Hello,

We build rack servers and have a new compute processor to put in them. We need a passive dual-slot PCIe accelerator card to carry it, with no fan and no display sockets. Volume is 200,000 cards a year.

It must follow the PCIe x16 card standard: full height (111.15 mm), 1.57 mm board, at most 34.8 mm in front of the board and 2.67 mm behind it. Our card support meets its far end 267 mm from the bracket's inner face, with two M3 screws 22.75 and 50.75 mm above the finger edge and 6.5 mm forward of the board's back. Power comes by a 12+4 cable at that end. A finger must reach the slot's latch, 150 mm from the bracket.

Bridges to a neighbouring card plug onto three 38 mm board tabs on the top edge, centred 37.5, 94 and 150.5 mm from the bracket. Unused tabs must be protected, and freed by hand with less than 30 N.

The card draws 350 W, of which the processor takes 310 W. Its package is 55 x 55 mm and 3.5 mm high, give or take 0.2 mm. The bare silicon covers 43 x 32 mm, wants 0.15 to 0.35 MPa on it and must stay at or below 85 °C. Each card gets 16 l/s of air at 35 °C, blown from the far end to the bracket, at up to 400 Pa.

Keep it under 1.4 kg. It ships installed, so allow for 30 g shocks. Plastic parts must be UL 94 V-0. The long edges are what people see with the lid off, and should look finished, not like a plain box.

We aim at 60 dollars for everything except the populated board. We assemble boards and machines ourselves, and have presses, moulding, machining, laser cutting and welding. Suppliers cover castings, forgings, extrusions, springs, powder metal, thermal parts, die-cut sheet and all usual finishes.

Regards,
Server hardware purchasing

---

**What the air and the shocks ask for**

Sizes are in mm: x from the bracket's inner face, y up from the finger edge, z forward from the board's back.

- Air: 350 W / (1.15 kg/m³ x 1,006 J/kgK x 0.016 m³/s) = 19 K of rise. The silicon may stand 50 K above the inlet, so about 30 K is left for fins, spreading and paste.
- Silicon: 43 x 32 = 1,376 mm², so 0.15 to 0.35 MPa means 206 to 482 N.
- Shock: a 1.2 kg card at 30 g pulls with about 350 N.
- Room behind the board is 2.67, which must hold the processor's clamp, a cover and the screw heads on that side.

**Where the heat goes**

The processor is centred at x 94, nearer the bracket, with a row of core power stages on each side. The memory's supply lies toward the power cable. Air meets that end first, then the main fins, and leaves through the bracket.

| Choice | Taken | Alternative | Why it loses |
|---|---|---|---|
| Spreading 310 W | vapour chamber, 162 x 73 x 4 | copper plate of that size | 124 W must reach the last 65 mm: 124 x 0.065 / (2 x 390 x 292e-6) = 35 K |
| Main fins | thin stamped aluminium, 1.6 pitch | extruded, about 3.1 pitch | half the area |
| Fin metal | aluminium, 174 g | copper, 576 g | card reaches 1.6 kg |
| Supply end | coarse extruded comb | longer chamber with fine fins | the 60 dollar aim: a bigger bought chamber for a small part of 40 W |
| Cooler's support | screwed to a frame | hung on the board | its shock load would pass through board and solder balls |
| Clamp | flat leaves | coil springs | only 1.9 between board and backplate |
| Frame | die casting | milled from solid | about 2.7 kg of billet for each 1.2 kg card |

Two stacks, each 81 long, have 55 fins apiece, 0.3 thick and 21.5 high. Their 54 channels give 54 x 2 x 20.9 x 162 = 0.37 m².

Air must not slip round them. The gap to the upper leg of the shroud is 1.0, less than a 1.3 channel. Foam 1.5 thick fills the 1.0 over the fins. A wall on the frame blocks the wider lower gap behind the latch notch, where air would otherwise also escape from the card.

About 1 l/s is meant to run under the frame's deck, over the board's parts. It enters by three windows in the far end and leaves by two small vents in the bracket.

**A frame that carries the cooler**

The cooler weighs 300 + 174 = 474 g. At 30 g that is 140 N, or 35 N on each of four M2.5 screws into the deck. The 2.3 deck lies between the board's space and the air duct. Two pins place the board, and so its fingers, to the bracket.

Two bars cross the chamber's opening above the rows of power stages. Gap pads on both sides of each bar lead the stages' heat into the chamber. The core chokes have pads straight to the chamber, and the memory stages a pad and a cast block under the comb.

**Pressing the silicon without trusting torque**

Two bowed steel leaves bear on the back of the board behind the package. Shoulder screws pull them nearly flat and stop on the chamber's posts, so the spring sets the force. Each leaf gives 140 N. Its bending moment is 70 N x 17.25 mm = 1,208 Nmm, and 1,208 / (12 x 0.8² / 6) = 940 MPa, barely under the 965 MPa or so at which full-hard 301 may yield.

At nominal height the pads take at most 0.03 MPa x 1,800 mm² = 54 N of the 280 N. That leaves 226 / 1,376 = 0.16 MPa on the silicon, only 20 N above the least. A package 0.2 low slackens the leaves by an estimated 30 N in all and squeezes the pads harder, so the silicon then gets too little.

Near the chip, three frame bosses pass through 6 mm holes in the board and hold only the backplate. The board can therefore follow the package's height.

**Shroud, bracket and the bridge tabs**

The shroud is an extruded channel with milled flutes on both long edges for the look. Six long screws from the back clamp backplate, board, frame and shroud together. A notch 21 wide at the edge gives finger room at the slot's latch.

The bracket follows the standard, with a large exhaust window. A tie under the window joins it to the frame at both sides. Three snap-in covers protect the bridge tabs.

**How 200,000 a year are made**

| Piece | Material | Process and what it asks |
|---|---|---|
| Frame | A380 | die-cast, then seats and holes machined; draft, even walls; deck and seats left unpainted for grounding |
| Shroud | 6063-T6 | extrude, saw, mill, anodise; one section, lugs left from a lip |
| Fin stacks (2) | 1050-H14 | stamp and interlock, nickel-plate for solder; folded flanges |
| Regulator sink | 6063-T6 | extrude, saw, mill, drill, anodise; gaps over a tenth of their height |
| Backplate | DC01, 0.7 | progressive die, paint; soft enough to stretch into dimples |
| Bracket | DC01, 0.86 | progressive die, black nickel; holes clear of bends |
| Bracket tie | sintered stainless | press and sinter; one level, holes along the pressing |
| Bridge covers (3) | PC-ABS V-0 | injection mould; draft and bending arms |
| Spring plates (2) | hard 301, 0.8 | blank along the grain, then form |
| Films, pads, foam | PC V-0, silicone, V-0 foam | steel-rule die; flat outlines, stock thickness |
| Board | FR4, 1.57 | laminate, drill, plate, bevel, solder |

Bought: the chamber with flange, pedestal and posts, the 12+4 socket, the paste and the screws. The screws have a dry nylon patch, because liquid thread lock would craze the plastics.

**Order of assembly**

1. Put the comb and the upper stage pads on the frame.
2. Solder the fins to the chamber, add the foam, and screw this cooler down.
3. Turn over. Drive the comb's screws, which the board will hide.
4. Add paste and the other pads, then lower the soldered board onto its pins.
5. Fit the leaves with their insulators and tighten the shoulder screws crosswise.
6. Fit the backplate with its film, then the shroud and its long screws.
7. Fit tie and bracket, then snap in the covers.

**Check against the request**

| Target | Verdict |
|---|---|
| 111.15 high, support face at 267 with two M3 holes | met: holes at y 22.75 and 50.75, z 6.5 |
| 34.8 in front, 2.67 behind | met by the body at nominal size: 34.73 and 2.60; to be gauged after painting. The ear on the bracket's flange stands 3.9 behind, outside the body |
| x16 edge, 1.57 board, two-slot bracket | met: edge 84.3 long, tongues 20.32 apart |
| 12+4 cable at the far end | met: socket rated 12 V x 55 A = 660 W |
| Finger at the latch | to be tested; notch 3.2 deep, 14.6 wide at its floor |
| Bridge tabs | met: 38 wide, at 37.5, 94 and 150.5 |
| Tab protection off by hand under 30 N | to be tested; estimate 9 to 15 N |
| Silicon at 85 °C or less | to be tested; estimate 77 °C |
| 16 l/s within 400 Pa | to be tested; estimate 330 Pa |
| 0.15 to 0.35 MPa | not met for low packages: 0.16 calculated at nominal height, but an estimated 0.14 at most for a 3.3 package. Widen the leaves, work out the force for 3.3 and 3.7 packages, then test |
| Under 1.4 kg | met: 1.2 kg, plus some tens of grams for the small parts on the board |
| 30 g in transit | to be tested |
| V-0 plastics, films and foam | V-0 grades chosen; not shown until their UL listings cover the thinnest walls, 0.25 in the films and 1.0 in the covers' arms, which taper to 0.55 at their tips |
| Finished long edges | to be tested on the buyer's eye; 122 flutes along the upper edge, and the same row on the lower one, broken by the notch |
| 60 dollars | not costed; the casting, extrusions, stampings and short chamber serve it, the milled flutes work against it |

**Trade-offs and open points**

- Only 0.07 is left at front and back for paint and tolerance. Their sum is still to be worked out; if it is more, the shroud, the backplate's dimples, the frame's rim and the bridge covers must become shallower.
- The core draws up to about 300 A at roughly 1 V. The planes in a 1.57 board run far above 5 A/mm², so the copper must be sized for it and its heating measured.
- The leaves work at high stress to fit behind the board. This stays open: they need more width, and less bow or a stronger strip.
- The board may bend by an estimated 0.15 for the tolerance of its seats, and by 0.2 more for the package's height. The strain this puts on the solder balls must be worked out before release.
- The six shroud screws also hold the board, so taking off the shroud loosens its seats.

design.py (build123d, millimetres) builds the pieces and their assembly, and ends with product, the parts list, where each made piece names the folder of its shop programs. Its other words: bodies: what moves as one, the first standing still; joins: how the copies of a body hold; joints: a tree, each at 0 in the pose drawn; holds_by: the pair that keeps a setting, or hand, or load; followers: pushed along until they touch; order: each copy with the way it comes from, and how far; show: about six seconds of the product at work; stands: false if it is held, hung or bolted down; mounted: what a wall, door or bench holds; comes_out: pulls right out; part_of: the larger machine; limbs: a latch, tab or flap that bends as part of its piece; yearly: how many are made in a year; spec: the ratings, loads, sizes and flows of such a product; tools: tool points with their payload; tolerances: datums, sizes and fits that matter, by piece.

FILE: design.py
from math import radians, tan

from build123d import *

# Card axes: X from the bracket's inner face, Y up from the edge of the fingers, Z from the back of the board toward the shroud.

# Outline: PCIe CEM, dual slot
LENGTH, TOP, HEIGHT = 267, 111.15, 96.5
BOTTOM, MID = TOP - HEIGHT, TOP - HEIGHT / 2
BOARD_T, BACK, SEAM, FRONT = 1.57, -2.6, 10.3, 36.3
NOTCH_X, NOTCH_W, NOTCH_H = 150, 21, 3.2  # finger room at the slot's latch, flanks at 45 degrees

# Shroud
FACE_T, LEG_T = 2, 2.1
FLUTES, FLUTE_PITCH, FLUTE_R, FLUTE_DEPTH = 122, 2.17, 1.5, 0.35
FLUTE_X = (LENGTH - (FLUTES - 1) * FLUTE_PITCH) / 2
LUG_W, LUG_T, LUG_REACH, LUG_ROOT_R = 6, 4.2, 9.7, 4.5

# Screws from the back
ROW_LOW, ROW_HIGH = MID - 40.9, MID + 40.9
SHROUD_SCREWS = [(x, row) for row, xs in ((ROW_LOW, (15, 188, 250)), (ROW_HIGH, (8, 188, 244))) for x in xs]
SOCKET_SCREW = (258.5, 84)
BOARD_SCREWS = [*SHROUD_SCREWS, SOCKET_SCREW]
M2, M2_CLEAR, M25, M25_CLEAR, M3 = 2, 2.4, 2.5, 2.9, 3
FLAT_HEAD_D, FLAT_HEAD_H, COUNTERSINK_D, MOUTH = 3.5, 0.85, 3.7, 0.3  # small countersunk heads; MOUTH is the chamfer of a tapped hole

# Bridge covers and the tabs under them
COVER_L, COVER_PITCH, COVER_EDGE, COVER_T, COVER_PLAY = 49, 56.5, 4.5, 1.2, 0.25
COVER_XS = [37.5 + k * COVER_PITCH for k in range(3)]
TAB_W, TAB_SLOT, TAB_ROOT = 38, 3, 102  # each tab carries eight lanes each way
ARM_X, ARM_W, ARM_T, BARB, CATCH_Y, CATCH_Z, NAIL_LEDGE = 13, 5, 1, 0.7, 101.8, 4.7, 0.6
PRONG_W, PRONG_T, PRONG_L, PRONG_LEAD = 1.4, 2.4, 12, 0.8

# Near the chip the screws hold the backplate alone: their bosses pass through the board, which is free to follow the package's height
PLATE_SCREWS = [(133, ROW_LOW), *[(x + COVER_PITCH / 2, ROW_HIGH) for x in COVER_XS[:2]]]
CASE_SCREWS = [*PLATE_SCREWS, SOCKET_SCREW]

# Board: PCIe x16 card edge, 2 x 82 fingers with the key after the eleventh, and the hook for the slot's latch
BOARD_INSET = 2.3
KEY_X, KEY_W, KEY_H, SHORT_RUN, LONG_RUN = 58.2, 1.9, 8.4, 12.15, 72.15
BEVEL_ANGLE, BEVEL_DEPTH = 20, 1.3
HOOK_GAP, HOOK_LOW, HOOK_HIGH, HOOK_NECK, HOOK_TIP = 3, 3, 7.6, 140, 145.7
BOSS_HOLE, PILOTS, PILOT_D, PILOT_HOLE, PILOT_SLOT = 6, [(6.5, 72), (259, 72)], 2.4, 2.5, 3.5  # the frame's two pins, in a hole and a slot

# Processor and regulators
CHIP, CHIP_WATTS = (94, MID), 310
PACKAGE, PACKAGE_H, SILICON, PASTE_T = 55, 3.5, (43, 32), 0.1
POST_X, POST_Y, POST_D, CLAMP_HOLE = 32, 19.5, 5, 3.6
POSTS = [(CHIP[0] + i * POST_X, CHIP[1] + j * POST_Y) for i in (-1, 1) for j in (-1, 1)]
PHASES, PHASE_PITCH, CHOKE_OFF, STAGE_OFF = 7, 9, 43.5, 52.5  # a row on each side of the chip
CHOKE_H, STAGE_H, MEMORY_CHOKES = 4, 0.9, (205, 48)
MEMORY_STAGES = (MEMORY_CHOKES[0] + STAGE_OFF - CHOKE_OFF, MEMORY_CHOKES[1])
STAGE_PAD, CHOKE_PAD, MEMORY_PAD, SQUEEZED = (5.5, 62, 1.5), (9, 62, 3), (5.5, 16, 1.5), 0.75

# Power socket: PCIe 12+4 (12V-2x6)
SOCKET_Y, SOCKET_W, SOCKET_L, SOCKET_H, SENSE_W, SENSE_L = 98.8, 18.9, 10, 7.1, 9.4, 6.5
PIN_PITCH, SENSE_PITCH, PIN_HOLE, SENSE_HOLE = 3, 2, 1.1, 0.8
POWER_PINS = [(LENGTH - 11.5 - row * PIN_PITCH, SOCKET_Y + (k - 2.5) * PIN_PITCH) for row in (1, 0) for k in range(6)]
SENSE_PINS = [(LENGTH - 8.7, SOCKET_Y + (k - 1.5) * SENSE_PITCH) for k in range(4)]
LOCK_D, LOCK_HOLE, BOARD_LOCKS = 1.2, 1.5, [(LENGTH - 5.5, SOCKET_Y + side * 7) for side in (-1, 1)]

# Cooler
CHAMBER, CHAMBER_X, CHAMBER_FLANGE = (162, 73, 4), 100, 1.5  # its flange carries all the fins, and is screwed onto the frame's deck
COOLER_SCREWS = [(CHAMBER_X + i * (CHAMBER[0] / 2 + 4), MID + j * 24) for i in (-1, 1) for j in (-1, 1)]
FINS, FIN_T, FIN_PITCH, FIN_L, FIN_H, FIN_GAP = 55, 0.3, 1.6, CHAMBER[0] / 2, 21.5, 1  # FIN_GAP, to the top leg, is less than a channel
FIN_Z, STACK_W = SEAM + CHAMBER_FLANGE, (FINS - 1) * FIN_PITCH + FIN_T
STACK_Y, CHAMBER_Z = TOP - LEG_T - FIN_GAP - STACK_W / 2, FIN_Z - CHAMBER[2]
BAR_LOW, BAR_HIGH = BOARD_T + STAGE_H + SQUEEZED * STAGE_PAD[2], CHAMBER_Z - SQUEEZED * STAGE_PAD[2]
FACE_SEAL, SEAL_X = (10, 86, 1.5), 167
SINK_END, SINK_FINS, SINK_PITCH, SINK_H, SINK_ROOT, SINK_TIP = 262, 16, 4.9, 23, 1.3, 1.1  # it ends just short of the power plug's latch
FRONT_FINS, SET_BACK = 13, 8  # the others, beside the lower leg, begin further in
SINK_STEP = (SINK_FINS / 2 - FRONT_FINS) * SINK_PITCH
SINK_L, SINK_BASE = 69, 2.6
SINK_HOLES = [(x, y) for x in (22, 48) for y in (-6 * SINK_PITCH, 3 * SINK_PITCH)]
SINK_SCREWS = [(SINK_END - SINK_L + x, MID + y) for x, y in SINK_HOLES]

# Spring plates: two leaves behind the package, bowed when free and flat when their screws are home
SPRING, SPRING_SLOT, SPRING_HOLE = (74, 12, 0.8), 1.2, 3.2
SPRING_BENDS, SPRING_ANGLE, SPRING_FREE = (3.5, 10.5, 17.5, 24.5), 0.08, 4.5  # to each side of the middle
FILM_T, CLAMP_HEAD_D, CLAMP_HEAD_H, SHOULDER_D, SHOULDER_L, CLAMP_THREAD = 0.25, 5.5, 0.5, 2.8, 3, 5
INSULATOR = (39, SPRING[1] + 1, FILM_T)
CLAMP_Z = -FILM_T - SPRING[2] - sum(POST_X + CLAMP_HEAD_D / 2 - x for x in SPRING_BENDS) * tan(radians(SPRING_ANGLE))
POST_END = CLAMP_Z + SHOULDER_L

# Frame
WALL, DECK, BOSS_D, RIB_T, BAR_W = 2.2, 8, 5.6, 1.8, 5.6
UPSTAND, UPSTAND_L, LATCH_W = FRONT - FACE_T - 0.3, 5, 9
DRAFT_OUT, DRAFT_IN, DRAFT_PLUG = 1, 2, 3  # the strip's faces lean by the draft
END_WINDOWS = [(17.4, 20), (25.5, 48), (53.5, 86.3)]
HEEL_T, HEEL_DROP, HEEL_Z = 2.2, 6.5, 2  # a lug under the end wall, which backs the bracket's foot
EXTENDER_HOLES = [(22.75, 6.5), (50.75, 6.5)]  # M3, for the server's card extender

# Backplate
PLATE_T, PLATE_INSET, DIMPLE_D = 0.7, 2.1, 5
DIMPLE_H = -BACK - PLATE_T
EDGE_BREAK = 0.2  # brushed, on backplate and bracket

# Bracket: PCIe, two slots. Its axes: across (card Z), up from the tongues, outward
BRACKET_T, BRACKET_H, BRACKET_R, FLANGE_L, BRACKET_DROP = 0.86, 120, 1, 11.4, 15.15
SLOT_PITCH, TONGUE_W, TONGUE_H, BRACKET_MID, BRACKET_W, FLANGE_W = 20.32, 10.2, 8, 17.8, 36, 33.4
ARCH_H, ARCH_FLAT = 12.3, 3.5  # the gap between the tongues
JOGGLE_AT, JOGGLE_ANGLE, TONGUE_LEAN = 11.5, 8, 4  # the tongues are set in, and their tips lean out again to bear on the chassis
BRACKET_SCREWS, BRACKET_HOLE = [(4.3, 70.5), (4.3, 108)], 2.5
TIE_SCREWS, TIE_L, TIE_BOSS, TIE_BAR = [(8.2, 35), (31.1, 35)], 4.5, 2.7, 1.5
VENT_Z, VENT_W, VENT_L, VENT_YS = 4.9, 3.8, 10, (45, 61)
WINDOW_LEFT, WINDOW_RIGHT, WINDOW_LOW, WINDOW_HIGH = 9.1, 33.5, 32.5, 115.5
FLANGE_SLOT_AT, FLANGE_SLOT_W, FLANGE_SLOT_ROOT, EAR = 4.7, 4.2, 7, 5
FLANGE_HOLE = (18.4, 5.1, 6.4, 4.4)  # the second chassis screw: across, outward, length, width

MIN_Z, MAX_Z = (Align.CENTER, Align.CENTER, Align.MIN), (Align.CENTER, Align.CENTER, Align.MAX)


def outline(corners):
    """A face from corners (x, y) or (x, y, radius)."""
    with BuildSketch() as face:
        Polygon(*[c[:2] for c in corners], align=None)
        for x, y, *radius in corners:
            if radius:
                fillet(face.vertices().sort_by_distance((x, y, 0))[0], radius[0])
    return face.sketch


def oblong(x0, x1, y0, y1, radius):
    return [(x0, y0, radius), (x1, y0, radius), (x1, y1, radius), (x0, y1, radius)]


def drafted(corners, start, end, angle, plane=Plane.XY):
    """A prism between two heights over the plane, which narrows toward its end."""
    with BuildPart() as prism:
        with BuildSketch(plane.offset(start)):
            add(outline(corners))
        extrude(amount=end - start, taper=angle)
    return prism.part


def cut_edges(sheet, thickness):
    """Where the two skins of a sheet piece meet its cut faces."""
    across = lambda edge: edge.geom_type == GeomType.LINE and abs(edge.length - thickness) < 0.02
    return [edge for face in sheet.faces() if face.edges().filter_by(across) for edge in face.edges() if not across(edge)]


def notched_edge(inset, radius=1):
    """The latch notch, from left to right, in an edge that lies inset above the card's lower side."""
    y, half = BOTTOM + inset, NOTCH_W / 2 + inset * tan(radians(22.5))
    return [(NOTCH_X + side * (half - rise), y + rise, radius) for side, rise in ((-1, 0), (-1, NOTCH_H), (1, NOTCH_H), (1, 0))]


def notch_corners():
    return [(NOTCH_X + side * (NOTCH_W / 2 - rise), BOTTOM + rise) for side, rise in ((-1, -2), (1, -2), (1, NOTCH_H), (-1, NOTCH_H))]


def shroud_section():
    """The extruded channel in Y and Z, with a lip on each leg."""
    half = [(0, FRONT, 0.3), (0, SEAM), (LUG_REACH, SEAM), (LUG_REACH, SEAM + LUG_T), (LEG_T, SEAM + LUG_T), (LEG_T, FRONT - FACE_T, 0.5)]
    return [(BOTTOM + y, *rest) for y, *rest in half] + [(TOP - y, *rest) for y, *rest in reversed(half)]


def lip_cuts():
    """What is milled off the lips, so that a lug stays at each screw: (from x, to x, y of the leg's inside, way inward)."""
    for row, leg, way in ((ROW_LOW, BOTTOM + LEG_T, 1), (ROW_HIGH, TOP - LEG_T, -1)):
        lugs = [-20, *[x for x, y in SHROUD_SCREWS if y == row], LENGTH + 20]
        yield from ((a + LUG_W / 2, b - LUG_W / 2, leg, way) for a, b in zip(lugs, lugs[1:]))


def make_shroud():
    with BuildPart() as shroud:
        with BuildSketch(Plane.YZ):
            add(outline(shroud_section()))
        extrude(amount=LENGTH)
        with BuildSketch(Plane.XY.offset(SEAM)):
            for x0, x1, leg, way in lip_cuts():
                add(outline(oblong(x0, x1, leg, leg + way * 2 * LUG_REACH, LUG_ROOT_R)))
            with Locations(*SHROUD_SCREWS):
                Circle(M25 / 2)
        extrude(amount=LUG_T, mode=Mode.SUBTRACT)
        with BuildSketch(Plane.XY.offset(SEAM)):
            with Locations((LENGTH / 2, MID)), GridLocations(FLUTE_PITCH, HEIGHT + 2 * (FLUTE_R - FLUTE_DEPTH), FLUTES, 2):
                Circle(FLUTE_R)
            add(outline(notch_corners()))
        extrude(amount=FRONT - SEAM, mode=Mode.SUBTRACT)
    return shroud.part


def chamber_opening():
    """The frame's window for the vapour chamber, down to the regulator bars."""
    x, y = CHAMBER[0] / 2 + 0.6, CHAMBER[1] / 2 + 0.6
    return drafted(oblong(CHAMBER_X - x, CHAMBER_X + x, MID - y, MID + y, 4), SEAM, BAR_HIGH, DRAFT_PLUG)


def bracket_end_openings():
    """The two vents and the tie's seat in the frame's end at the bracket."""
    z, y = TIE_SCREWS[0][0], TIE_SCREWS[0][1] - BRACKET_DROP
    vents = [[(v - BRACKET_DROP, u, r) for u, v, r in vent] for vent in vent_corners()]
    seat = oblong(y - TIE_BOSS - 0.3, y + TIE_BOSS + 0.3, z - TIE_BOSS - 0.3, FRONT, 1)
    return [*[drafted(v, 0, WALL + 0.2, DRAFT_PLUG, Plane.YZ) for v in vents], drafted(seat, 0, TIE_L, DRAFT_IN, Plane.YZ)]


def far_end_openings():
    return [drafted(oblong(y0, y1, 0, DECK - 0.3, 0.8), LENGTH, LENGTH - WALL - 0.8, DRAFT_PLUG, Plane.YZ) for y0, y1 in END_WINDOWS]


def guard_corners():
    """The wall that closes the shroud behind the latch notch, and the way past the fins on that side."""
    low, high, end = BOTTOM + LEG_T + 0.2, STACK_Y - STACK_W / 2 - 0.6, NOTCH_W / 2 + 1.5
    floor = [(NOTCH_X + side * (NOTCH_W / 2 + BOTTOM - y), y) for side, y in ((-1, low), (-1, BOTTOM + NOTCH_H), (1, BOTTOM + NOTCH_H), (1, low))]
    return [(NOTCH_X - end, low, 0.8), *floor, (NOTCH_X + end, low, 0.8), (NOTCH_X + end, high, 0.8), (NOTCH_X - end, high, 0.8)]


def frame_casting(stock=0):
    """The frame before it is drilled, with so much stock on the seats of board and backplate."""
    lean, clear = (SEAM - BACK) * tan(radians(DRAFT_OUT)), BOARD_T + 0.3
    rim = WALL - (DECK - BACK) * tan(radians(DRAFT_IN))
    tie_y = TIE_SCREWS[0][1] - BRACKET_DROP
    with BuildPart() as frame:
        with BuildSketch(Plane.YZ):
            Polygon((BOTTOM, SEAM), (BOTTOM + lean, BACK), (TOP - lean, BACK), (TOP, SEAM), align=None)
        extrude(amount=LENGTH)
        fillet(frame.edges().filter_by(Axis.Y).group_by(Axis.Z)[0], 0.6)
        add(drafted(oblong(-HEEL_T, HEEL_T, BOTTOM - HEEL_DROP, BOTTOM + 1.2, 0.8), SEAM, HEEL_Z, DRAFT_OUT))
        split(bisect_by=Plane.YZ)
        add(drafted(notch_corners(), SEAM, BACK, -DRAFT_OUT), mode=Mode.SUBTRACT)
        first, *others = oblong(rim, LENGTH - rim, BOTTOM + rim, TOP - rim, 1.5)
        room = drafted([first, *notched_edge(rim), *others], BACK, DECK, DRAFT_IN)
        add(room, mode=Mode.SUBTRACT)
        # Bosses for board, backplate and cooler, a catch rib for each cover, and a bar over each row of power stages
        for places, d, end in ((BOARD_SCREWS, BOSS_D + 0.4, BOARD_T - stock), (PLATE_SCREWS, BOSS_D - 0.2, -stock), (COOLER_SCREWS, BOSS_D, BAR_LOW), (PILOTS, BOSS_D - 1.6, clear)):
            with BuildSketch(Plane.XY.offset(DECK)), Locations(*places):
                Circle(d / 2)
            extrude(amount=end - DECK, taper=DRAFT_IN)
        with Locations(*[(x, y, clear) for x, y in PILOTS]):
            Cone(PILOT_D / 2 - 0.04, PILOT_D / 2, clear, align=MAX_Z)
        with Locations(*PILOTS):
            Cone(PILOT_D / 2 - 0.4, PILOT_D / 2 - 0.04, 0.6, align=MAX_Z)
        for x in COVER_XS:
            add(drafted(oblong(x - TAB_W / 2, x + TAB_W / 2, CATCH_Y - RIB_T / 2, CATCH_Y + RIB_T / 2, 0.5), DECK, CATCH_Z, DRAFT_IN))
        fillet(frame.faces().filter_by(Plane.XY).filter_by_position(Axis.Z, DECK - 0.1, DECK + 0.1).edges(), 0.6)
        for x in (CHIP[0] - STAGE_OFF, CHIP[0] + STAGE_OFF):
            add(drafted(oblong(x - BAR_W / 2, x + BAR_W / 2, ROW_LOW + 0.6, CATCH_Y, 1), DECK, BAR_LOW, DRAFT_IN))
        x, y = MEMORY_STAGES
        add(drafted(oblong(x - BAR_W / 2, x + BAR_W / 2, y - PHASE_PITCH, y + PHASE_PITCH, 1), DECK, BAR_LOW, DRAFT_IN))
        # Standing into the shroud: the guard behind the latch notch, and a post for the tie's outer screw
        add(drafted(guard_corners(), SEAM, UPSTAND, DRAFT_OUT))
        add(drafted(oblong(TIE_L - 1.5, TIE_L + UPSTAND_L, tie_y - TIE_BOSS, tie_y + TIE_BOSS, 1.2), SEAM, UPSTAND, DRAFT_OUT))
        # Posts for the screws of bracket, tie and extender
        for z, y in BRACKET_SCREWS:
            add(drafted(oblong(0.5, 8, y - BRACKET_DROP - 2.3, y - BRACKET_DROP + 2.3, 1), DECK, clear, DRAFT_IN))
        add(drafted(oblong(0.5, TIE_L + 8.5, BOTTOM + 0.8, tie_y + TIE_BOSS + 2, 1), DECK, 3.6, DRAFT_IN))
        for y, z in EXTENDER_HOLES:
            add(drafted(oblong(LENGTH - 8.5, LENGTH - 0.5, y - 2.6, y + 2.6, 1), DECK, 3.6, DRAFT_IN))
        # Open to the back: the covers' seats, the way out for the fingers, and the socket's bay, whose roof has a gap for the plug's latch
        with BuildSketch(Plane.XZ.offset(-TOP)), Locations(*[(x, 0) for x in COVER_XS]):
            add(outline(cover_corners(COVER_PLAY)))
        extrude(amount=2 * WALL, mode=Mode.SUBTRACT)
        add(drafted(oblong(KEY_X - SHORT_RUN - 0.8, HOOK_NECK + 0.9, BOTTOM - 2, BOTTOM + 4, 0.5), BACK, clear, DRAFT_IN), mode=Mode.SUBTRACT)
        for half, end in ((SOCKET_W / 2 + 0.6, BOARD_T + SOCKET_H + 0.15), (LATCH_W / 2, SEAM)):
            add(drafted(oblong(LENGTH - SOCKET_L - 1, LENGTH + 2, SOCKET_Y - half, SOCKET_Y + half, 1), BACK, end, 1.5), mode=Mode.SUBTRACT)
        add([chamber_opening(), *bracket_end_openings(), *far_end_openings()], mode=Mode.SUBTRACT)
    return frame.part


def make_frame():
    with BuildPart() as frame:
        add(frame_casting())
        for places, d in ((SHROUD_SCREWS, M25_CLEAR), (CASE_SCREWS + COOLER_SCREWS, M25)):
            with Locations(*[(x, y, SEAM) for x, y in places]):
                Hole(d / 2, SEAM)
        with Locations(*[Plane((x, y, DECK), z_dir=(0, 0, -1)) for x, y in SINK_SCREWS]):
            Cylinder(M2_CLEAR / 2, 2 * (SEAM - DECK), mode=Mode.SUBTRACT)
            Cone(0, COUNTERSINK_D / 2, COUNTERSINK_D / 2, align=MAX_Z, mode=Mode.SUBTRACT)
        for x, y, z, way, d, depth in end_holes():
            with Locations(Plane((x, y, z), z_dir=(-way, 0, 0))):
                CounterSinkHole(d / 2, d / 2 + MOUTH, depth, 90)
    return frame.part


def end_holes():
    """Tapped holes in the frame's ends: (x, y, z, way along X, thread, depth)."""
    return [*[(0, y - BRACKET_DROP, z, 1, M2, 5) for z, y in BRACKET_SCREWS],
            *[(TIE_L, y - BRACKET_DROP, z, 1, M2, 5.5) for z, y in TIE_SCREWS],
            *[(LENGTH, y, z, -1, M3, 5) for y, z in EXTENDER_HOLES]]


def top_edge(inset, gaps, radius):
    """The top edge from right to left, with gaps (from x, to x) down to the root of the bridge tabs."""
    return [c for x0, x1 in sorted(gaps, reverse=True) for c in ((x1, TOP - inset, radius), (x1, TAB_ROOT, 1), (x0, TAB_ROOT, 1), (x0, TOP - inset, radius))]


def board_corners():
    left, right, low, high = BOARD_INSET, LENGTH - BOARD_INSET, BOTTOM + BOARD_INSET, TOP - BOARD_INSET
    start, end, sense = KEY_X - SHORT_RUN, KEY_X + LONG_RUN, SENSE_W / 2 + 0.3
    slots = [sorted((x + side * TAB_W / 2, x + side * (TAB_W / 2 + TAB_SLOT))) for x in COVER_XS for side in (-1, 1)]
    return [(left, low, 1), (start, low, 1), (start, 0, 0.5),
            (KEY_X - KEY_W / 2, 0, 0.5), (KEY_X - KEY_W / 2, KEY_H, 0.9), (KEY_X + KEY_W / 2, KEY_H, 0.9), (KEY_X + KEY_W / 2, 0, 0.5),
            (end, 0, 0.5), (end, KEY_H, 1.4), (end + HOOK_GAP, KEY_H, 1.4), (end + HOOK_GAP, HOOK_LOW, 0.5),
            (HOOK_TIP - 1.3, HOOK_LOW), (HOOK_TIP, HOOK_LOW + 2.3), (HOOK_TIP, HOOK_HIGH, 0.5), (HOOK_NECK, HOOK_HIGH, 1.5),
            (HOOK_NECK, low + 1.5), *notched_edge(BOARD_INSET)[1:], (right, low, 1),
            (right, SOCKET_Y - sense), (LENGTH - SENSE_L - 0.3, SOCKET_Y - sense, 0.5), (LENGTH - SENSE_L - 0.3, SOCKET_Y + sense, 0.5), (right, SOCKET_Y + sense),
            (right, high, 1), *top_edge(BOARD_INSET, slots, 0.5), (left, high, 1)]


def bevels(y, inward):
    """The two wedges that are taken off an edge with fingers."""
    drop = BEVEL_DEPTH * tan(radians(BEVEL_ANGLE))
    return [outline([(y, face), (y + inward * BEVEL_DEPTH, face), (y, face + way * drop)]) for face, way in ((0, 1), (BOARD_T, -1))]

def make_board():
    with BuildPart() as board:
        with BuildSketch():
            add(outline(board_corners()))
            for places, d in ((BOARD_SCREWS, M25_CLEAR), (PLATE_SCREWS, BOSS_HOLE), (POSTS, CLAMP_HOLE), (PILOTS[:1], PILOT_HOLE),
                              (POWER_PINS, PIN_HOLE), (SENSE_PINS, SENSE_HOLE), (BOARD_LOCKS, LOCK_HOLE)):
                with Locations(*places):
                    Circle(d / 2, mode=Mode.SUBTRACT)
            with Locations(PILOTS[1]):
                SlotOverall(PILOT_SLOT, PILOT_HOLE, mode=Mode.SUBTRACT)
        extrude(amount=BOARD_T)
        with BuildSketch(Plane.YZ):
            add(bevels(0, 1))
        extrude(amount=LENGTH, mode=Mode.SUBTRACT)
        with BuildSketch(*[Plane.YZ.offset(x) for x in COVER_XS]):
            add(bevels(TOP - BOARD_INSET, -1))
        extrude(amount=(TAB_W + TAB_SLOT) / 2, both=True, mode=Mode.SUBTRACT)
    return board.part


def backplate_corners(inset=PLATE_INSET):
    first, second, third, fourth = oblong(inset, LENGTH - inset, BOTTOM + inset, TOP - inset, 1.5)
    bays = [(x - TAB_W / 2 - TAB_SLOT - 0.2, x + TAB_W / 2 + TAB_SLOT + 0.2) for x in COVER_XS]
    low, high = SOCKET_Y - SOCKET_W / 2, SOCKET_Y + SOCKET_W / 2
    tongue = [(LENGTH - inset, low, 0.5), (LENGTH, low, 0.5), (LENGTH, high, 0.5), (LENGTH - 4, high, 0.5), (LENGTH - 5, TOP - inset, 0.5)]
    return [first, *notched_edge(inset), second, *tongue, *top_edge(inset, bays, 1), fourth]


def make_backplate():
    with BuildPart() as plate:
        with BuildSketch(Plane.XY.offset(BACK)):
            add(outline(backplate_corners()))
        extrude(amount=PLATE_T)
        chamfer(cut_edges(plate, PLATE_T), EDGE_BREAK)
        for z, mode in ((BACK + PLATE_T, Mode.ADD), (BACK, Mode.SUBTRACT)):
            with Locations(*[(x, y, z) for x, y in SHROUD_SCREWS + CASE_SCREWS]):
                Cone(DIMPLE_D / 2 + DIMPLE_H, DIMPLE_D / 2, DIMPLE_H, align=MIN_Z, mode=mode)
        with Locations(*SHROUD_SCREWS, *CASE_SCREWS):
            Hole(M25_CLEAR / 2, PLATE_T)
    return plate.part


def film_corners():
    """The film lies between the dimples, behind the chip's capacitors and the socket's pins."""
    left, right, keep = CHIP[0] - STAGE_OFF - 10, LENGTH - 3, DIMPLE_D / 2 + DIMPLE_H + 0.5
    low, high, bay, (x, y) = ROW_LOW + keep, ROW_HIGH - keep, SHROUD_SCREWS[-1][0] + keep, SOCKET_SCREW
    return [(left, low, 1), (x - keep, low, 1), (x - keep, y + keep, 1), (right, y + keep, 1), (right, TOP - 3, 1), (bay, TOP - 3, 1), (bay, high, 1), (left, high, 1)]


def film_windows():
    """Room for the heads of the shoulder screws."""
    half = CLAMP_HEAD_D / 2 + 1
    return [oblong(x - half, x + half, y - half, y + half, 3) for x, y in POSTS]


def make_film():
    with BuildPart() as film:
        with BuildSketch():
            add(outline(film_corners()))
            add([outline(window) for window in film_windows()], mode=Mode.SUBTRACT)
        extrude(amount=FILM_T)
    return film.part


def bracket_corners():
    """The upright of the bracket, from the bend down one side, round the tongues and up the other."""
    left, right, neck = BRACKET_MID - BRACKET_W / 2, BRACKET_MID + BRACKET_W / 2, BRACKET_H - BRACKET_R
    outer, inner, step = (SLOT_PITCH + TONGUE_W) / 2, (SLOT_PITCH - TONGUE_W) / 2, FLANGE_W / 2
    return [(BRACKET_MID - step, neck), (BRACKET_MID - step, neck - 1.5, 0.5), (left, neck - 3, 0.5), (left, 32.5, 1), (BRACKET_MID - step, 30.5, 1),
            (BRACKET_MID - step, TONGUE_H + step - outer, 1), (BRACKET_MID - outer, TONGUE_H, 1), (BRACKET_MID - outer, 0, 1.5), (BRACKET_MID - inner, 0, 1.5),
            (BRACKET_MID - inner, TONGUE_H + 0.5, 3), (BRACKET_MID - ARCH_FLAT / 2, ARCH_H, 3), (BRACKET_MID + ARCH_FLAT / 2, ARCH_H, 3), (BRACKET_MID + inner, TONGUE_H + 0.5, 3),
            (BRACKET_MID + inner, 0, 1.5), (BRACKET_MID + outer, 0, 1.5), (BRACKET_MID + outer, TONGUE_H, 1), (right, TONGUE_H + BRACKET_W / 2 - outer, 1),
            (right, neck - 3, 0.5), (BRACKET_MID + step, neck - 1.5, 0.5), (BRACKET_MID + step, neck)]


def flange_corners():
    """The flange, measured from the upright's outer face, with two locating slots and the ear beside the first chassis screw."""
    left, right, half, ear = BRACKET_MID - FLANGE_W / 2, BRACKET_MID + FLANGE_W / 2, FLANGE_SLOT_W / 2, FLANGE_SLOT_ROOT + 0.3
    slots = [c for u in (FLANGE_SLOT_AT + SLOT_PITCH, FLANGE_SLOT_AT)
             for c in ((u + half, FLANGE_L, 0.5), (u + half, FLANGE_SLOT_ROOT, 1.5), (u - half, FLANGE_SLOT_ROOT, 1.5), (u - half, FLANGE_L, 0.5))]
    return [(right, BRACKET_R), (right, FLANGE_L, 1.5), *slots, (left - EAR, FLANGE_L, 1.5), (left - EAR, ear, 1.5), (left, ear, 2.2), (left, BRACKET_R)]


def window_corners():
    """The exhaust window, with a land left round each of the tie's screws."""
    (left, v), (right, _) = TIE_SCREWS
    return [(WINDOW_LEFT, v + 3, 0.6), (left + 3.8, v + 3, 2.2), (left + 3.8, WINDOW_LOW, 0.6), (right - 3, WINDOW_LOW, 0.6), (right - 3, v + 3, 2.8),
            (WINDOW_RIGHT, v + 3, 0.8), (WINDOW_RIGHT, WINDOW_HIGH, 1.5), (WINDOW_LEFT, WINDOW_HIGH, 1.5)]


def vent_corners():
    return [oblong(VENT_Z - VENT_W / 2, VENT_Z + VENT_W / 2, v - VENT_L / 2, v + VENT_L / 2, 1) for v in VENT_YS]


def bracket_side():
    """The upright from the side, with the two bends of the tongues' joggle."""
    knee = -(JOGGLE_AT - TONGUE_H) * tan(radians(JOGGLE_ANGLE))
    tip, top, outside = knee + TONGUE_H * tan(radians(TONGUE_LEAN)), BRACKET_H - BRACKET_R, BRACKET_R + BRACKET_T
    return [(top, 0), (JOGGLE_AT, 0, BRACKET_R), (TONGUE_H, knee, outside), (0, tip),
            (0, tip + BRACKET_T), (TONGUE_H, knee + BRACKET_T, BRACKET_R), (JOGGLE_AT, BRACKET_T, outside), (top, BRACKET_T)]


def make_bracket():
    with BuildPart() as bracket:
        with BuildSketch(Plane.YZ):
            add(outline(bracket_side()))
        extrude(amount=BRACKET_W + 1, both=True)
        with BuildSketch():
            add(outline(bracket_corners()))
            add([outline(hole) for hole in (window_corners(), *vent_corners())], mode=Mode.SUBTRACT)
        extrude(amount=2 * BRACKET_T, both=True, mode=Mode.INTERSECT)
        neck = bracket.faces().sort_by(Axis.Y)[-1]
        revolve(neck, Axis((0, BRACKET_H - BRACKET_R, BRACKET_T + BRACKET_R), (1, 0, 0)), 90)
        with BuildSketch(Plane.XZ.offset(-BRACKET_H).shift_origin((0, BRACKET_H, BRACKET_T))):
            add(outline(flange_corners()))
            with Locations(FLANGE_HOLE[:2]):
                SlotOverall(*FLANGE_HOLE[2:], mode=Mode.SUBTRACT)
        extrude(amount=-BRACKET_T)
        chamfer(cut_edges(bracket, BRACKET_T), EDGE_BREAK)
        with Locations(*[(u, v, BRACKET_T) for u, v in BRACKET_SCREWS + TIE_SCREWS]):
            CounterSinkHole(BRACKET_HOLE / 2, COUNTERSINK_D / 2, BRACKET_T, 90)
    return bracket.part


def tie_corners():
    (left, v), (right, _) = TIE_SCREWS
    low, high, bar = v - TIE_BOSS, v + TIE_BOSS, v - TIE_BOSS + TIE_BAR
    return [(left - TIE_BOSS, low, 1), (right + TIE_BOSS, low, 1), (right + TIE_BOSS, high, 1.5), (right - TIE_BOSS + 0.5, high, 1.5), (right - TIE_BOSS - 0.5, bar, 1),
            (left + TIE_BOSS + 2.2, bar, 1), (left + TIE_BOSS + 0.3, high, 1.5), (left - TIE_BOSS, high, 1.5)]


def make_tie():
    """In the bracket's axes: both screws pass through it into the frame."""
    with BuildPart() as tie:
        with BuildSketch():
            add(outline(tie_corners()))
            with Locations(*TIE_SCREWS):
                Circle(M2_CLEAR / 2, mode=Mode.SUBTRACT)
        extrude(amount=-TIE_L)
    return tie.part


def cover_corners(play=0):
    """A cover's top in X and card Z; with play, its seat in the frame."""
    half, front, lean = COVER_L / 2 + play, COVER_EDGE - COVER_PLAY + play, (COVER_EDGE - BACK) * tan(radians(DRAFT_IN))
    return [(-half - lean, BACK), (half + lean, BACK), (half, front, 1 + play), (-half, front, 1 + play)]


def arm_corners():
    """A snap arm from the side. Its barb catches under the frame's rib, and slopes at 45 degrees so that it pulls off again."""
    front, catch = COVER_EDGE - COVER_PLAY, TOP - CATCH_Y + RIB_T / 2 - 0.1
    return [(front - ARM_T, COVER_T), (front, COVER_T), (CATCH_Z - 0.1, catch - 0.05), (CATCH_Z + BARB, catch + BARB + 0.05),
            (CATCH_Z + BARB - 0.05, catch + BARB + 0.4), (front + 0.05, catch + 2.8), (front - ARM_T / 2, catch + 2.8)]


def prong_corners():
    """A prong from the side. It lies on the board as far down as the barbs, so that the cover can't tip and slip them."""
    back, front, lean = BOARD_T, BOARD_T + PRONG_T, (PRONG_L - COVER_T) * tan(radians(0.5))
    return [(back, COVER_T), (front, COVER_T), (front - lean, PRONG_L), (back + PRONG_LEAD, PRONG_L), (back + lean, PRONG_L - PRONG_LEAD)]


def cover_leg(corners, width):
    """An arm or a prong from its side view, with draft on its flanks"""
    with BuildPart() as leg:
        with BuildSketch(Plane.YZ):
            add(outline(corners))
        extrude(amount=width, both=True)
        add(drafted(oblong(-width / 2, width / 2, 0, 2 * COVER_EDGE, 0.5), COVER_T, 15, 0.6), mode=Mode.INTERSECT)
    return leg.part


def make_cover():
    """Its axes: along the card, card Z, and down from the card's top."""
    skirt, behind, rib_x = TAB_W / 2 + TAB_SLOT, BACK + NAIL_LEDGE, TAB_W / 2 - 1.2
    arm, prong = cover_leg(arm_corners(), ARM_W), cover_leg(prong_corners(), PRONG_W)
    with BuildPart() as cover:
        add(drafted(cover_corners(), COVER_T, 0, 1))
        # A skirt, set in so that a fingernail gets under the top, and a rail that passes a hand's push to the tab's edge
        add(drafted(oblong(-skirt, skirt, behind, behind + COVER_T, 0.3), COVER_T, TOP - TAB_ROOT - 0.5, 0.6))
        add(drafted(oblong(-rib_x, rib_x, 0.4, BOARD_T + 0.2, 0.2), COVER_T, BOARD_INSET, 0.6))
        for x in (-rib_x, rib_x):
            add(drafted(oblong(x - 0.6, x + 0.6, behind + 0.5, BOARD_T + 1, 0.2), COVER_T, BOARD_INSET, 0.6))
        with GridLocations(2 * rib_x, 0, 2, 1):
            add(prong)
        with GridLocations(2 * ARM_X, 0, 2, 1):
            add(arm)
    return cover.part


def spring_corners():
    return oblong(-SPRING[0] / 2, SPRING[0] / 2, -SPRING[1] / 2, SPRING[1] / 2, 4)


def make_spring_plate():
    """Drawn as fitted. Each of its eight bends is formed SPRING_FREE degrees further; pulled flat, the two leaves press the chip on with about 280 N.
    The slots let its ends move out as it flattens."""
    half = [(x, sum(max(x - bend, 0) for bend in SPRING_BENDS) * tan(radians(SPRING_ANGLE))) for x in (*SPRING_BENDS, SPRING[0] / 2 + 1)]
    underside = [(-x, z) for x, z in reversed(half)] + half
    with BuildPart() as plate:
        with BuildSketch(Plane.XZ):
            Polygon(*underside, *[(x, z + SPRING[2]) for x, z in reversed(underside)], align=None)
        extrude(amount=SPRING[1], both=True)
        with BuildSketch():
            add(outline(spring_corners()))
            with GridLocations(2 * POST_X + SPRING_SLOT, 0, 2, 1):
                SlotCenterToCenter(SPRING_SLOT, SPRING_HOLE, mode=Mode.SUBTRACT)
        extrude(amount=2 * SPRING[2], both=True, mode=Mode.INTERSECT)
    return plate.part


def make_fin_stack():
    """Zipper fins in X and Y, stacked along Z; their flanges close both long sides."""
    with BuildPart() as stack:
        with BuildSketch(Plane.YZ):
            Rectangle(FIN_H, STACK_W, align=Align.MIN)
            with Locations((FIN_H / 2, STACK_W / 2)), GridLocations(0, FIN_PITCH, 1, FINS - 1):
                Rectangle(FIN_H - 2 * FIN_T, FIN_PITCH - FIN_T, mode=Mode.SUBTRACT)
        extrude(amount=FIN_L)
    return stack.part


def sink_section():
    """The extruded comb in Y and Z."""
    ys = [(k - (SINK_FINS - 1) / 2) * SINK_PITCH for k in reversed(range(SINK_FINS))]
    comb = [c for y in ys for c in ((y + SINK_ROOT / 2, SINK_BASE, 0.4), (y + SINK_TIP / 2, SINK_H, 0.4), (y - SINK_TIP / 2, SINK_H, 0.4), (y - SINK_ROOT / 2, SINK_BASE, 0.4))]
    return [(comb[-1][0], 0), (comb[0][0], 0), *comb[1:-1]]


def make_regulator_sink():
    with BuildPart() as sink:
        with BuildSketch(Plane.YZ):
            add(outline(sink_section()))
        extrude(amount=SINK_L)
        with Locations((SINK_L, SINK_STEP)):
            Box(SET_BACK, HEIGHT, SINK_H, align=(Align.MAX, Align.MAX, Align.MIN), mode=Mode.SUBTRACT)
        with Locations(*SINK_HOLES):
            Hole(M2 / 2, SINK_BASE + 1)
    return sink.part


def make_pad(length, width, thickness):
    """Gap pads and the foam seal at their free thickness, the springs' insulators and the layer of paste."""
    with BuildPart() as pad:
        with BuildSketch():
            RectangleRounded(length, width, 1)
        extrude(amount=thickness)
    return pad.part


def make_vapour_chamber():
    """A sealed plate with a flange and two ears, a pedestal on the silicon and four tapped posts"""
    silicon_top = BOARD_T + PACKAGE_H + PASTE_T
    with BuildPart() as chamber:
        with BuildSketch(Plane.XY.offset(CHAMBER_Z)), Locations((CHAMBER_X, MID)):
            RectangleRounded(*CHAMBER[:2], 4)
        extrude(amount=CHAMBER[2])
        with BuildSketch(Plane.XY.offset(SEAM)):
            with Locations((CHAMBER_X, STACK_Y)):
                Rectangle(CHAMBER[0], STACK_W)
            (x0, y0), *_, (x1, y1) = COOLER_SCREWS
            add(outline(oblong(x0 - 3.5, x1 + 3.5, y0 - 5, y1 + 5, 3)))
            with Locations(*COOLER_SCREWS):
                Circle(M25_CLEAR / 2, mode=Mode.SUBTRACT)
        extrude(amount=CHAMBER_FLANGE)
        add(drafted(oblong(CHIP[0] - 25, CHIP[0] + 25, MID - 20, MID + 20, 4), CHAMBER_Z, silicon_top, 45))
        with Locations(*[(x, y, POST_END) for x, y in POSTS]):
            Cylinder(POST_D / 2, CHAMBER_Z - POST_END, align=MIN_Z)
            Cylinder(M2 / 2, CHAMBER_Z - POST_END, align=MIN_Z, mode=Mode.SUBTRACT)
    return chamber.part


def make_processor():
    """Substrate on its balls, stiffener ring, die and six memory stacks"""
    with BuildPart() as package:
        Box(PACKAGE - 2, PACKAGE - 2, 0.5, align=MIN_Z)
        with Locations((0, 0, 0.5)):
            Box(PACKAGE, PACKAGE, 2, align=MIN_Z)
        with BuildSketch(Plane.XY.offset(2.5)):
            Rectangle(PACKAGE, PACKAGE)
            RectangleRounded(PACKAGE - 7, PACKAGE - 12, 2, mode=Mode.SUBTRACT)
        extrude(amount=0.7)
        with BuildSketch(Plane.XY.offset(2.5)):
            Rectangle(SILICON[0] - 17, SILICON[1])
            with GridLocations(SILICON[0] - 8, 11, 2, 3):
                Rectangle(8, 10)
        extrude(amount=PACKAGE_H - 2.5)
    return package.part


def make_power_socket():
    mouth = Plane.YZ.offset(LENGTH).shift_origin((LENGTH, SOCKET_Y, BOARD_T))
    with BuildPart() as socket:
        with BuildSketch(mouth):
            Rectangle(SOCKET_W, SOCKET_H, align=(Align.CENTER, Align.MIN))
        extrude(amount=-SOCKET_L)
        with BuildSketch(mouth):
            Rectangle(SENSE_W, 2.3, align=(Align.CENTER, Align.MAX))
        extrude(amount=-SENSE_L)
        with BuildSketch(Plane.XZ.offset(-SOCKET_Y).shift_origin((LENGTH, SOCKET_Y, BOARD_T + SOCKET_H))):
            Polygon((-3, 0), (-0.4, 0), (-3, 1.4), align=None)
        extrude(amount=1.7, both=True)
        with BuildSketch(mouth):
            with Locations((0, SOCKET_H / 2)), GridLocations(PIN_PITCH, PIN_PITCH, 6, 2):
                Rectangle(2.4, 2.4)
                Rectangle(0.64, 0.64, mode=Mode.SUBTRACT)
            with Locations((0, -0.9)):
                Rectangle(SENSE_W - 1.2, 1.7)
                with GridLocations(SENSE_PITCH, 0, 4, 1):
                    Rectangle(0.4, 0.4, mode=Mode.SUBTRACT)
        extrude(amount=0.8 - SENSE_L, mode=Mode.SUBTRACT)
        for x, y in POWER_PINS:
            top = BOARD_T + SOCKET_H / 2 + (LENGTH - 13 - x)
            with Locations((x, y, top)):
                Box(0.64, 0.64, top + 0.4, align=MAX_Z)
                Box(LENGTH - SOCKET_L - x, 0.64, 0.64, align=(Align.MIN, Align.CENTER, Align.MAX))
        with Locations(*[(x, y, -0.4) for x, y in SENSE_PINS]):
            Box(0.4, 0.4, BOARD_T + 0.4, align=MIN_Z)
        with Locations(*[(x, y, -0.4) for x, y in BOARD_LOCKS]):
            Cylinder(LOCK_D / 2, BOARD_T + 0.4, align=MIN_Z)
    return socket.part


def make_button_screw(length):
    """ISO 7380 M2.5."""
    with BuildPart() as screw:
        with BuildSketch(Plane.XZ):
            with BuildLine():
                Polyline((0.95, 1.4), (0, 1.4), (0, -length), (0.95, -length), (M25 / 2, 0.3 - length), (M25 / 2, 0), (2.35, 0), (2.35, 0.2))
                RadiusArc((2.35, 0.2), (0.95, 1.4), -2.5)
            make_face()
        revolve()
        with BuildSketch(Plane.XY.offset(1.4)):
            RegularPolygon(0.75, 6, major_radius=False)
        extrude(amount=-1, mode=Mode.SUBTRACT)
    return screw.part


def make_recessed_screw(profile, top):
    with BuildPart() as screw:
        with BuildSketch(Plane.XZ):
            Polygon(*profile, align=None)
        revolve()
        with Locations((0, 0, top)), PolarLocations(0, 2, 0, 180):
            Box(1.9, 0.45, 1.1, mode=Mode.SUBTRACT)
    return screw.part


def make_flat_screw(length):
    """M2 with a small countersunk head."""
    land = FLAT_HEAD_H - (FLAT_HEAD_D - M2) / 2
    return make_recessed_screw([(0, 0), (0, -length), (M2 / 2, -length), (M2 / 2, -FLAT_HEAD_H), (FLAT_HEAD_D / 2, -land), (FLAT_HEAD_D / 2, 0)], 0)


def make_shoulder_screw():
    tip, head = -SHOULDER_L - CLAMP_THREAD, CLAMP_HEAD_D / 2
    return make_recessed_screw([(0, CLAMP_HEAD_H), (0, tip), (M2 / 2, tip), (M2 / 2, -SHOULDER_L), (SHOULDER_D / 2, -SHOULDER_L), (SHOULDER_D / 2, 0), (head, 0), (head, CLAMP_HEAD_H)], CLAMP_HEAD_H)

if __name__ == "__main__":
    card = Pos(0, 0, BRACKET_DROP) * Rot(90, 0, 0)
    end = card * Plane((0, -BRACKET_DROP, 0), x_dir=(0, 0, 1), z_dir=(-1, 0, 0)).location
    flip = Rot(180, 0, 0)
    cover, stage_pad, spring_plate, insulator = make_cover(), make_pad(*STAGE_PAD), make_spring_plate(), make_pad(*INSULATOR)
    case_screw, shroud_screw, flat_screw, shoulder_screw = make_button_screw(8), make_button_screw(16), make_flat_screw(5), make_shoulder_screw()
    fin_stack, choke_pad, tie_screw = make_fin_stack(), make_pad(*CHOKE_PAD), make_flat_screw(10)
    assembly = Compound(children=[
        card * make_frame(),  # Frame-1
        card * make_shroud(),  # Shroud-1
        card * make_board(),  # Board-1
        card * Pos(*CHIP, BOARD_T) * make_processor(),  # Processor-1
        card * make_power_socket(),  # Power socket-1
        card * Pos(*CHIP, BOARD_T + PACKAGE_H) * make_pad(*SILICON, PASTE_T),  # Thermal paste-1
        card * make_vapour_chamber(),  # Vapour chamber-1
        *[card * Pos(CHAMBER_X + x, STACK_Y + STACK_W / 2, FIN_Z) * Rot(90, 0, 0) * fin_stack for x in (-FIN_L, 0)],  # Fin stack
        card * Pos(SINK_END - SINK_L, MID, SEAM) * make_regulator_sink(),  # Regulator sink-1
        *[card * Pos(CHIP[0] + side * STAGE_OFF, MID, BAR_LOW) * flip * stage_pad for side in (-1, 1)],  # Stage pad
        *[card * Pos(CHIP[0] + side * STAGE_OFF, MID, BAR_HIGH) * stage_pad for side in (-1, 1)],  # Stage pad
        *[card * Pos(CHIP[0] + side * CHOKE_OFF, MID, CHAMBER_Z) * flip * choke_pad for side in (-1, 1)],  # Choke pad
        card * Pos(*MEMORY_STAGES, BAR_LOW) * flip * make_pad(*MEMORY_PAD),  # Memory pad-1
        card * Pos(SEAL_X, STACK_Y, FIN_Z + FIN_H) * make_pad(*FACE_SEAL),  # Face seal-1
        *[card * Pos(CHIP[0], CHIP[1] + side * POST_Y) * flip * insulator for side in (-1, 1)],  # Spring insulator
        *[card * Pos(CHIP[0], CHIP[1] + side * POST_Y, -FILM_T) * flip * spring_plate for side in (-1, 1)],  # Spring plate
        *[card * Pos(x, y, CLAMP_Z) * flip * shoulder_screw for x, y in POSTS],  # Shoulder screw
        card * make_backplate(),  # Backplate-1
        card * Pos(0, 0, BACK + PLATE_T) * make_film(),  # Backplate film-1
        *[card * Pos(x, y, -PLATE_T) * flip * case_screw for x, y in CASE_SCREWS],  # Case screw
        *[card * Pos(x, y, FIN_Z) * case_screw for x, y in COOLER_SCREWS],  # Case screw
        *[card * Pos(x, y, -PLATE_T) * flip * shroud_screw for x, y in SHROUD_SCREWS],  # Shroud screw
        end * make_bracket(),  # Bracket-1
        end * make_tie(),  # Bracket tie-1
        *[end * Pos(u, v, BRACKET_T) * tie_screw for u, v in TIE_SCREWS],  # Tie screw
        *[end * Pos(u, v, BRACKET_T) * flat_screw for u, v in BRACKET_SCREWS],  # Flat screw
        *[card * Pos(x, y, DECK) * flip * flat_screw for x, y in SINK_SCREWS],  # Flat screw
        *[card * Pos(x, TOP, 0) * Rot(90, 0, 0) * cover for x in COVER_XS],  # Bridge cover
    ])


def copies(name, last, first=1):
    return [f"{name}-{k}" for k in range(first, last + 1)]


def thread(d, start, end, male=False):
    return {"male": male, "d": d, "pitch": {M2: 0.4, M25: 0.45}[d], "from": start, "to": end}


def step(put, way, travel=40):
    return {"put": put, "from": way, "travel": travel}


FROM_FRONT, FROM_BACK, FROM_END, FROM_TOP = [0, -1, 0], [0, 1, 0], [-1, 0, 0], [0, 0, 1]
COVERS = list(enumerate(copies("Bridge cover", 3), 1))
product = {
    "name": "Passive dual-slot PCIe GPU accelerator card",
    "yearly": 200000,
    "pieces": {
        "Frame": {"folder": "frame", "material": "aluminium A380", "finish": "#1c1c1e paint"},
        "Shroud": {"folder": "shroud", "material": "aluminium 6063-T6", "finish": "#b8a687 anodised aluminium"},
        "Board": {"folder": "board", "material": "FR4", "finish": "black"},
        "Fin stack": {"folder": "fin_stack", "material": "aluminium 1050-H14", "finish": "nickel"},
        "Regulator sink": {"folder": "regulator_sink", "material": "aluminium 6063-T6", "finish": "#1a1a1c anodised aluminium"},
        "Backplate": {"folder": "backplate", "material": "steel DC01", "finish": "#1a1a1c paint"},
        "Bracket": {"folder": "bracket", "material": "steel DC01", "finish": "#161616 nickel"},
        "Bracket tie": {"folder": "bracket_tie", "material": "sintered stainless steel", "finish": "stainless steel"},
        "Bridge cover": {"folder": "bridge_cover", "material": "PC-ABS V0", "finish": "#202022 plastic"},
        "Spring plate": {"folder": "spring_plate", "material": "stainless spring steel 301", "finish": "stainless steel"},
        "Spring insulator": {"folder": "spring_insulator", "material": "PC V0", "finish": "black plastic"},
        "Backplate film": {"folder": "backplate_film", "material": "PC V0", "finish": "black plastic"},
        # The pads are silicone putty sheet of 6 W/mK, which relaxes to 0.03 MPa or less at 25% of squeeze; the foam is a UL 94 V0 grade
        "Stage pad": {"folder": "stage_pad", "material": "silicone", "finish": "grey rubber"},
        "Choke pad": {"folder": "choke_pad", "material": "silicone", "finish": "grey rubber"},
        "Memory pad": {"folder": "memory_pad", "material": "silicone", "finish": "grey rubber"},
        "Face seal": {"folder": "face_seal", "material": "foam", "finish": "black rubber"},
        "Processor": {"bought": f"GPU chip with six HBM stacks, BGA 55 x 55, {CHIP_WATTS} W", "material": "silicon", "finish": "dark grey", "grams": 35},
        "Power socket": {"bought": "PCIe 12+4 power connector, right angle, 12 V 55 A", "material": "PA6-GF30 V0", "finish": "black plastic", "grams": 4},
        "Thermal paste": {"bought": "thermal paste, printed 43 x 32 x 0.1, 8 W/mK", "material": "silicone", "finish": "grey rubber", "grams": 0.4},
        "Vapour chamber": {"bought": "vapour chamber 162 x 73 x 4 with flange, pedestal and four M2 posts, 400 W", "material": "copper", "finish": "copper", "grams": 300,
                           "threads": [thread(M2, [x, y, POST_END], [x, y, CHAMBER_Z]) for x, y in POSTS]},
        # The screws come with a dry nylon patch: a liquid lock would craze the films and covers
        "Shoulder screw": {"bought": f"shoulder screw M2, shoulder {SHOULDER_D} x {SHOULDER_L}, nylon patch", "material": "stainless steel 304", "finish": "stainless steel",
                           "threads": [thread(M2, [0, 0, -SHOULDER_L], [0, 0, -SHOULDER_L - CLAMP_THREAD], True)]},
        "Case screw": {"bought": "ISO7380 M2.5x8, nylon patch", "finish": "blackened steel"},
        "Shroud screw": {"bought": "ISO7380 M2.5x16, nylon patch", "finish": "blackened steel"},
        **{name: {"bought": f"small-head countersunk screw M2 x {length}, nylon patch", "material": "steel", "finish": "blackened steel",
                  "threads": [thread(M2, [0, 0, -FLAT_HEAD_H], [0, 0, -length], True)]} for name, length in (("Flat screw", 5), ("Tie screw", 10))},
    },
    "bodies": {"card": [], **{f"cover {k}": [cover] for k, cover in COVERS}},
    "joints": [{"name": f"pull {k}", "type": "slide", "on": "card", "moves": f"cover {k}", "at": [COVER_XS[k - 1], 0, TOP + BRACKET_DROP], "axis": FROM_TOP,
                "range": [0, 25], "comes_out": True, "holds_by": [cover, "Frame-1"]} for k, cover in COVERS],
    "limbs": [{"name": f"arms {k}", "of": cover, "box": [[-ARM_X - ARM_W / 2 - 0.5, 2, COVER_T + 0.1], [ARM_X + ARM_W / 2 + 0.5, 6, 14]],
               "at": [COVER_XS[k - 1], ARM_T / 2 + COVER_PLAY - COVER_EDGE, TOP + BRACKET_DROP - COVER_T], "axis": [1, 0, 0], "range": [0, 7]} for k, cover in COVERS],
    "followers": [{"joint": f"arms {k}", "between": [f"arms {k}", "Frame-1"], "toward": -1} for k, _ in COVERS],
    "show": [*[{"move": {f"pull {k}": 25}, "seconds": 1.2} for k, _ in COVERS], {"move": {f"pull {k}": 0 for k, _ in COVERS}, "seconds": 2.4}],
    "joins": [
        ["Processor-1", "Board-1", "solder"], ["Power socket-1", "Board-1", "solder"],
        *[[stack, "Vapour chamber-1", "solder"] for stack in copies("Fin stack", 2)],
        # Paste and gap pads only cling, and are then held by the squeeze
        *[[pad, "Vapour chamber-1", "glue"] for pad in ["Thermal paste-1", *copies("Choke pad", 2)]],
        *[[pad, "Frame-1", "glue"] for pad in ["Memory pad-1", *copies("Stage pad", 4)]],
        # Seal and films are self-adhesive
        ["Face seal-1", "Fin stack-2", "glue"], ["Backplate film-1", "Backplate-1", "glue"],
        *[[f"Spring insulator-{k}", f"Spring plate-{k}", "glue"] for k in (1, 2)],
    ],
    "order": [
        {"put": ["Frame-1"]},
        step(["Regulator sink-1", *copies("Stage pad", 4, 3)], FROM_FRONT),
        {"group": "cooler", "steps": [{"put": ["Vapour chamber-1"]}, *[step([piece], FROM_FRONT) for piece in [*copies("Fin stack", 2), "Face seal-1"]]]},
        step(["@cooler"], FROM_FRONT),
        step(copies("Case screw", 8, 5), FROM_FRONT),
        step(copies("Flat screw", 6, 3), FROM_BACK),
        step(["Thermal paste-1", "Memory pad-1", *copies("Stage pad", 2), *copies("Choke pad", 2)], FROM_BACK),
        {"group": "board", "steps": [{"put": ["Board-1"]}, step(["Processor-1", "Power socket-1"], FROM_FRONT)]},
        step(["@board"], FROM_BACK),
        *[{"group": f"spring {k}", "steps": [{"put": [f"Spring plate-{k}"]}, step([f"Spring insulator-{k}"], FROM_FRONT)]} for k in (1, 2)],
        *[step([f"@spring {k}"], FROM_BACK) for k in (1, 2)],
        step(copies("Shoulder screw", 4), FROM_BACK),
        {"group": "back", "steps": [{"put": ["Backplate-1"]}, step(["Backplate film-1"], FROM_FRONT)]},
        step(["@back"], FROM_BACK),
        step(copies("Case screw", 4), FROM_BACK),
        step(["Shroud-1"], FROM_FRONT),
        step(copies("Shroud screw", 6), FROM_BACK),
        step(["Bracket tie-1"], FROM_END),
        step(["Bracket-1"], FROM_END),
        step([*copies("Tie screw", 2), *copies("Flat screw", 2)], FROM_END),
        step(copies("Bridge cover", 3), FROM_TOP),
    ],
    "tolerances": {"Frame": {"datums": [[SINK_END - SINK_L / 2, MID, SEAM]], "features": [{"at": [x + 2, y, BOARD_T], "place": 0.05} for x, y in BOARD_SCREWS]}},
    "stands": False,
    "mounted": ["Bracket-1"],  # the slot carries the weight as well, and the server's extender the far end
    "part_of": "rack server",
    "spec": {
        "mates": [["Board-1", "PCIe card"], ["Bracket-1", "PCIe bracket"]],
        "swap": {"pull": [0, 0, 1], "grip": "Shroud-1", "tools": True},  # the latch that is pressed is the slot's
        "air": {"in": [1, 0, 0], "watts": 350, "rise": 18, "inlet": 35, "m_s": 3},  # the server ducts 16 l/s through it at about 330 Pa: 14 through the fins, and 1 under the deck, metered by the bracket's vents
        "volts": 12, "watts": 350, "grams": 1200,
    },
}
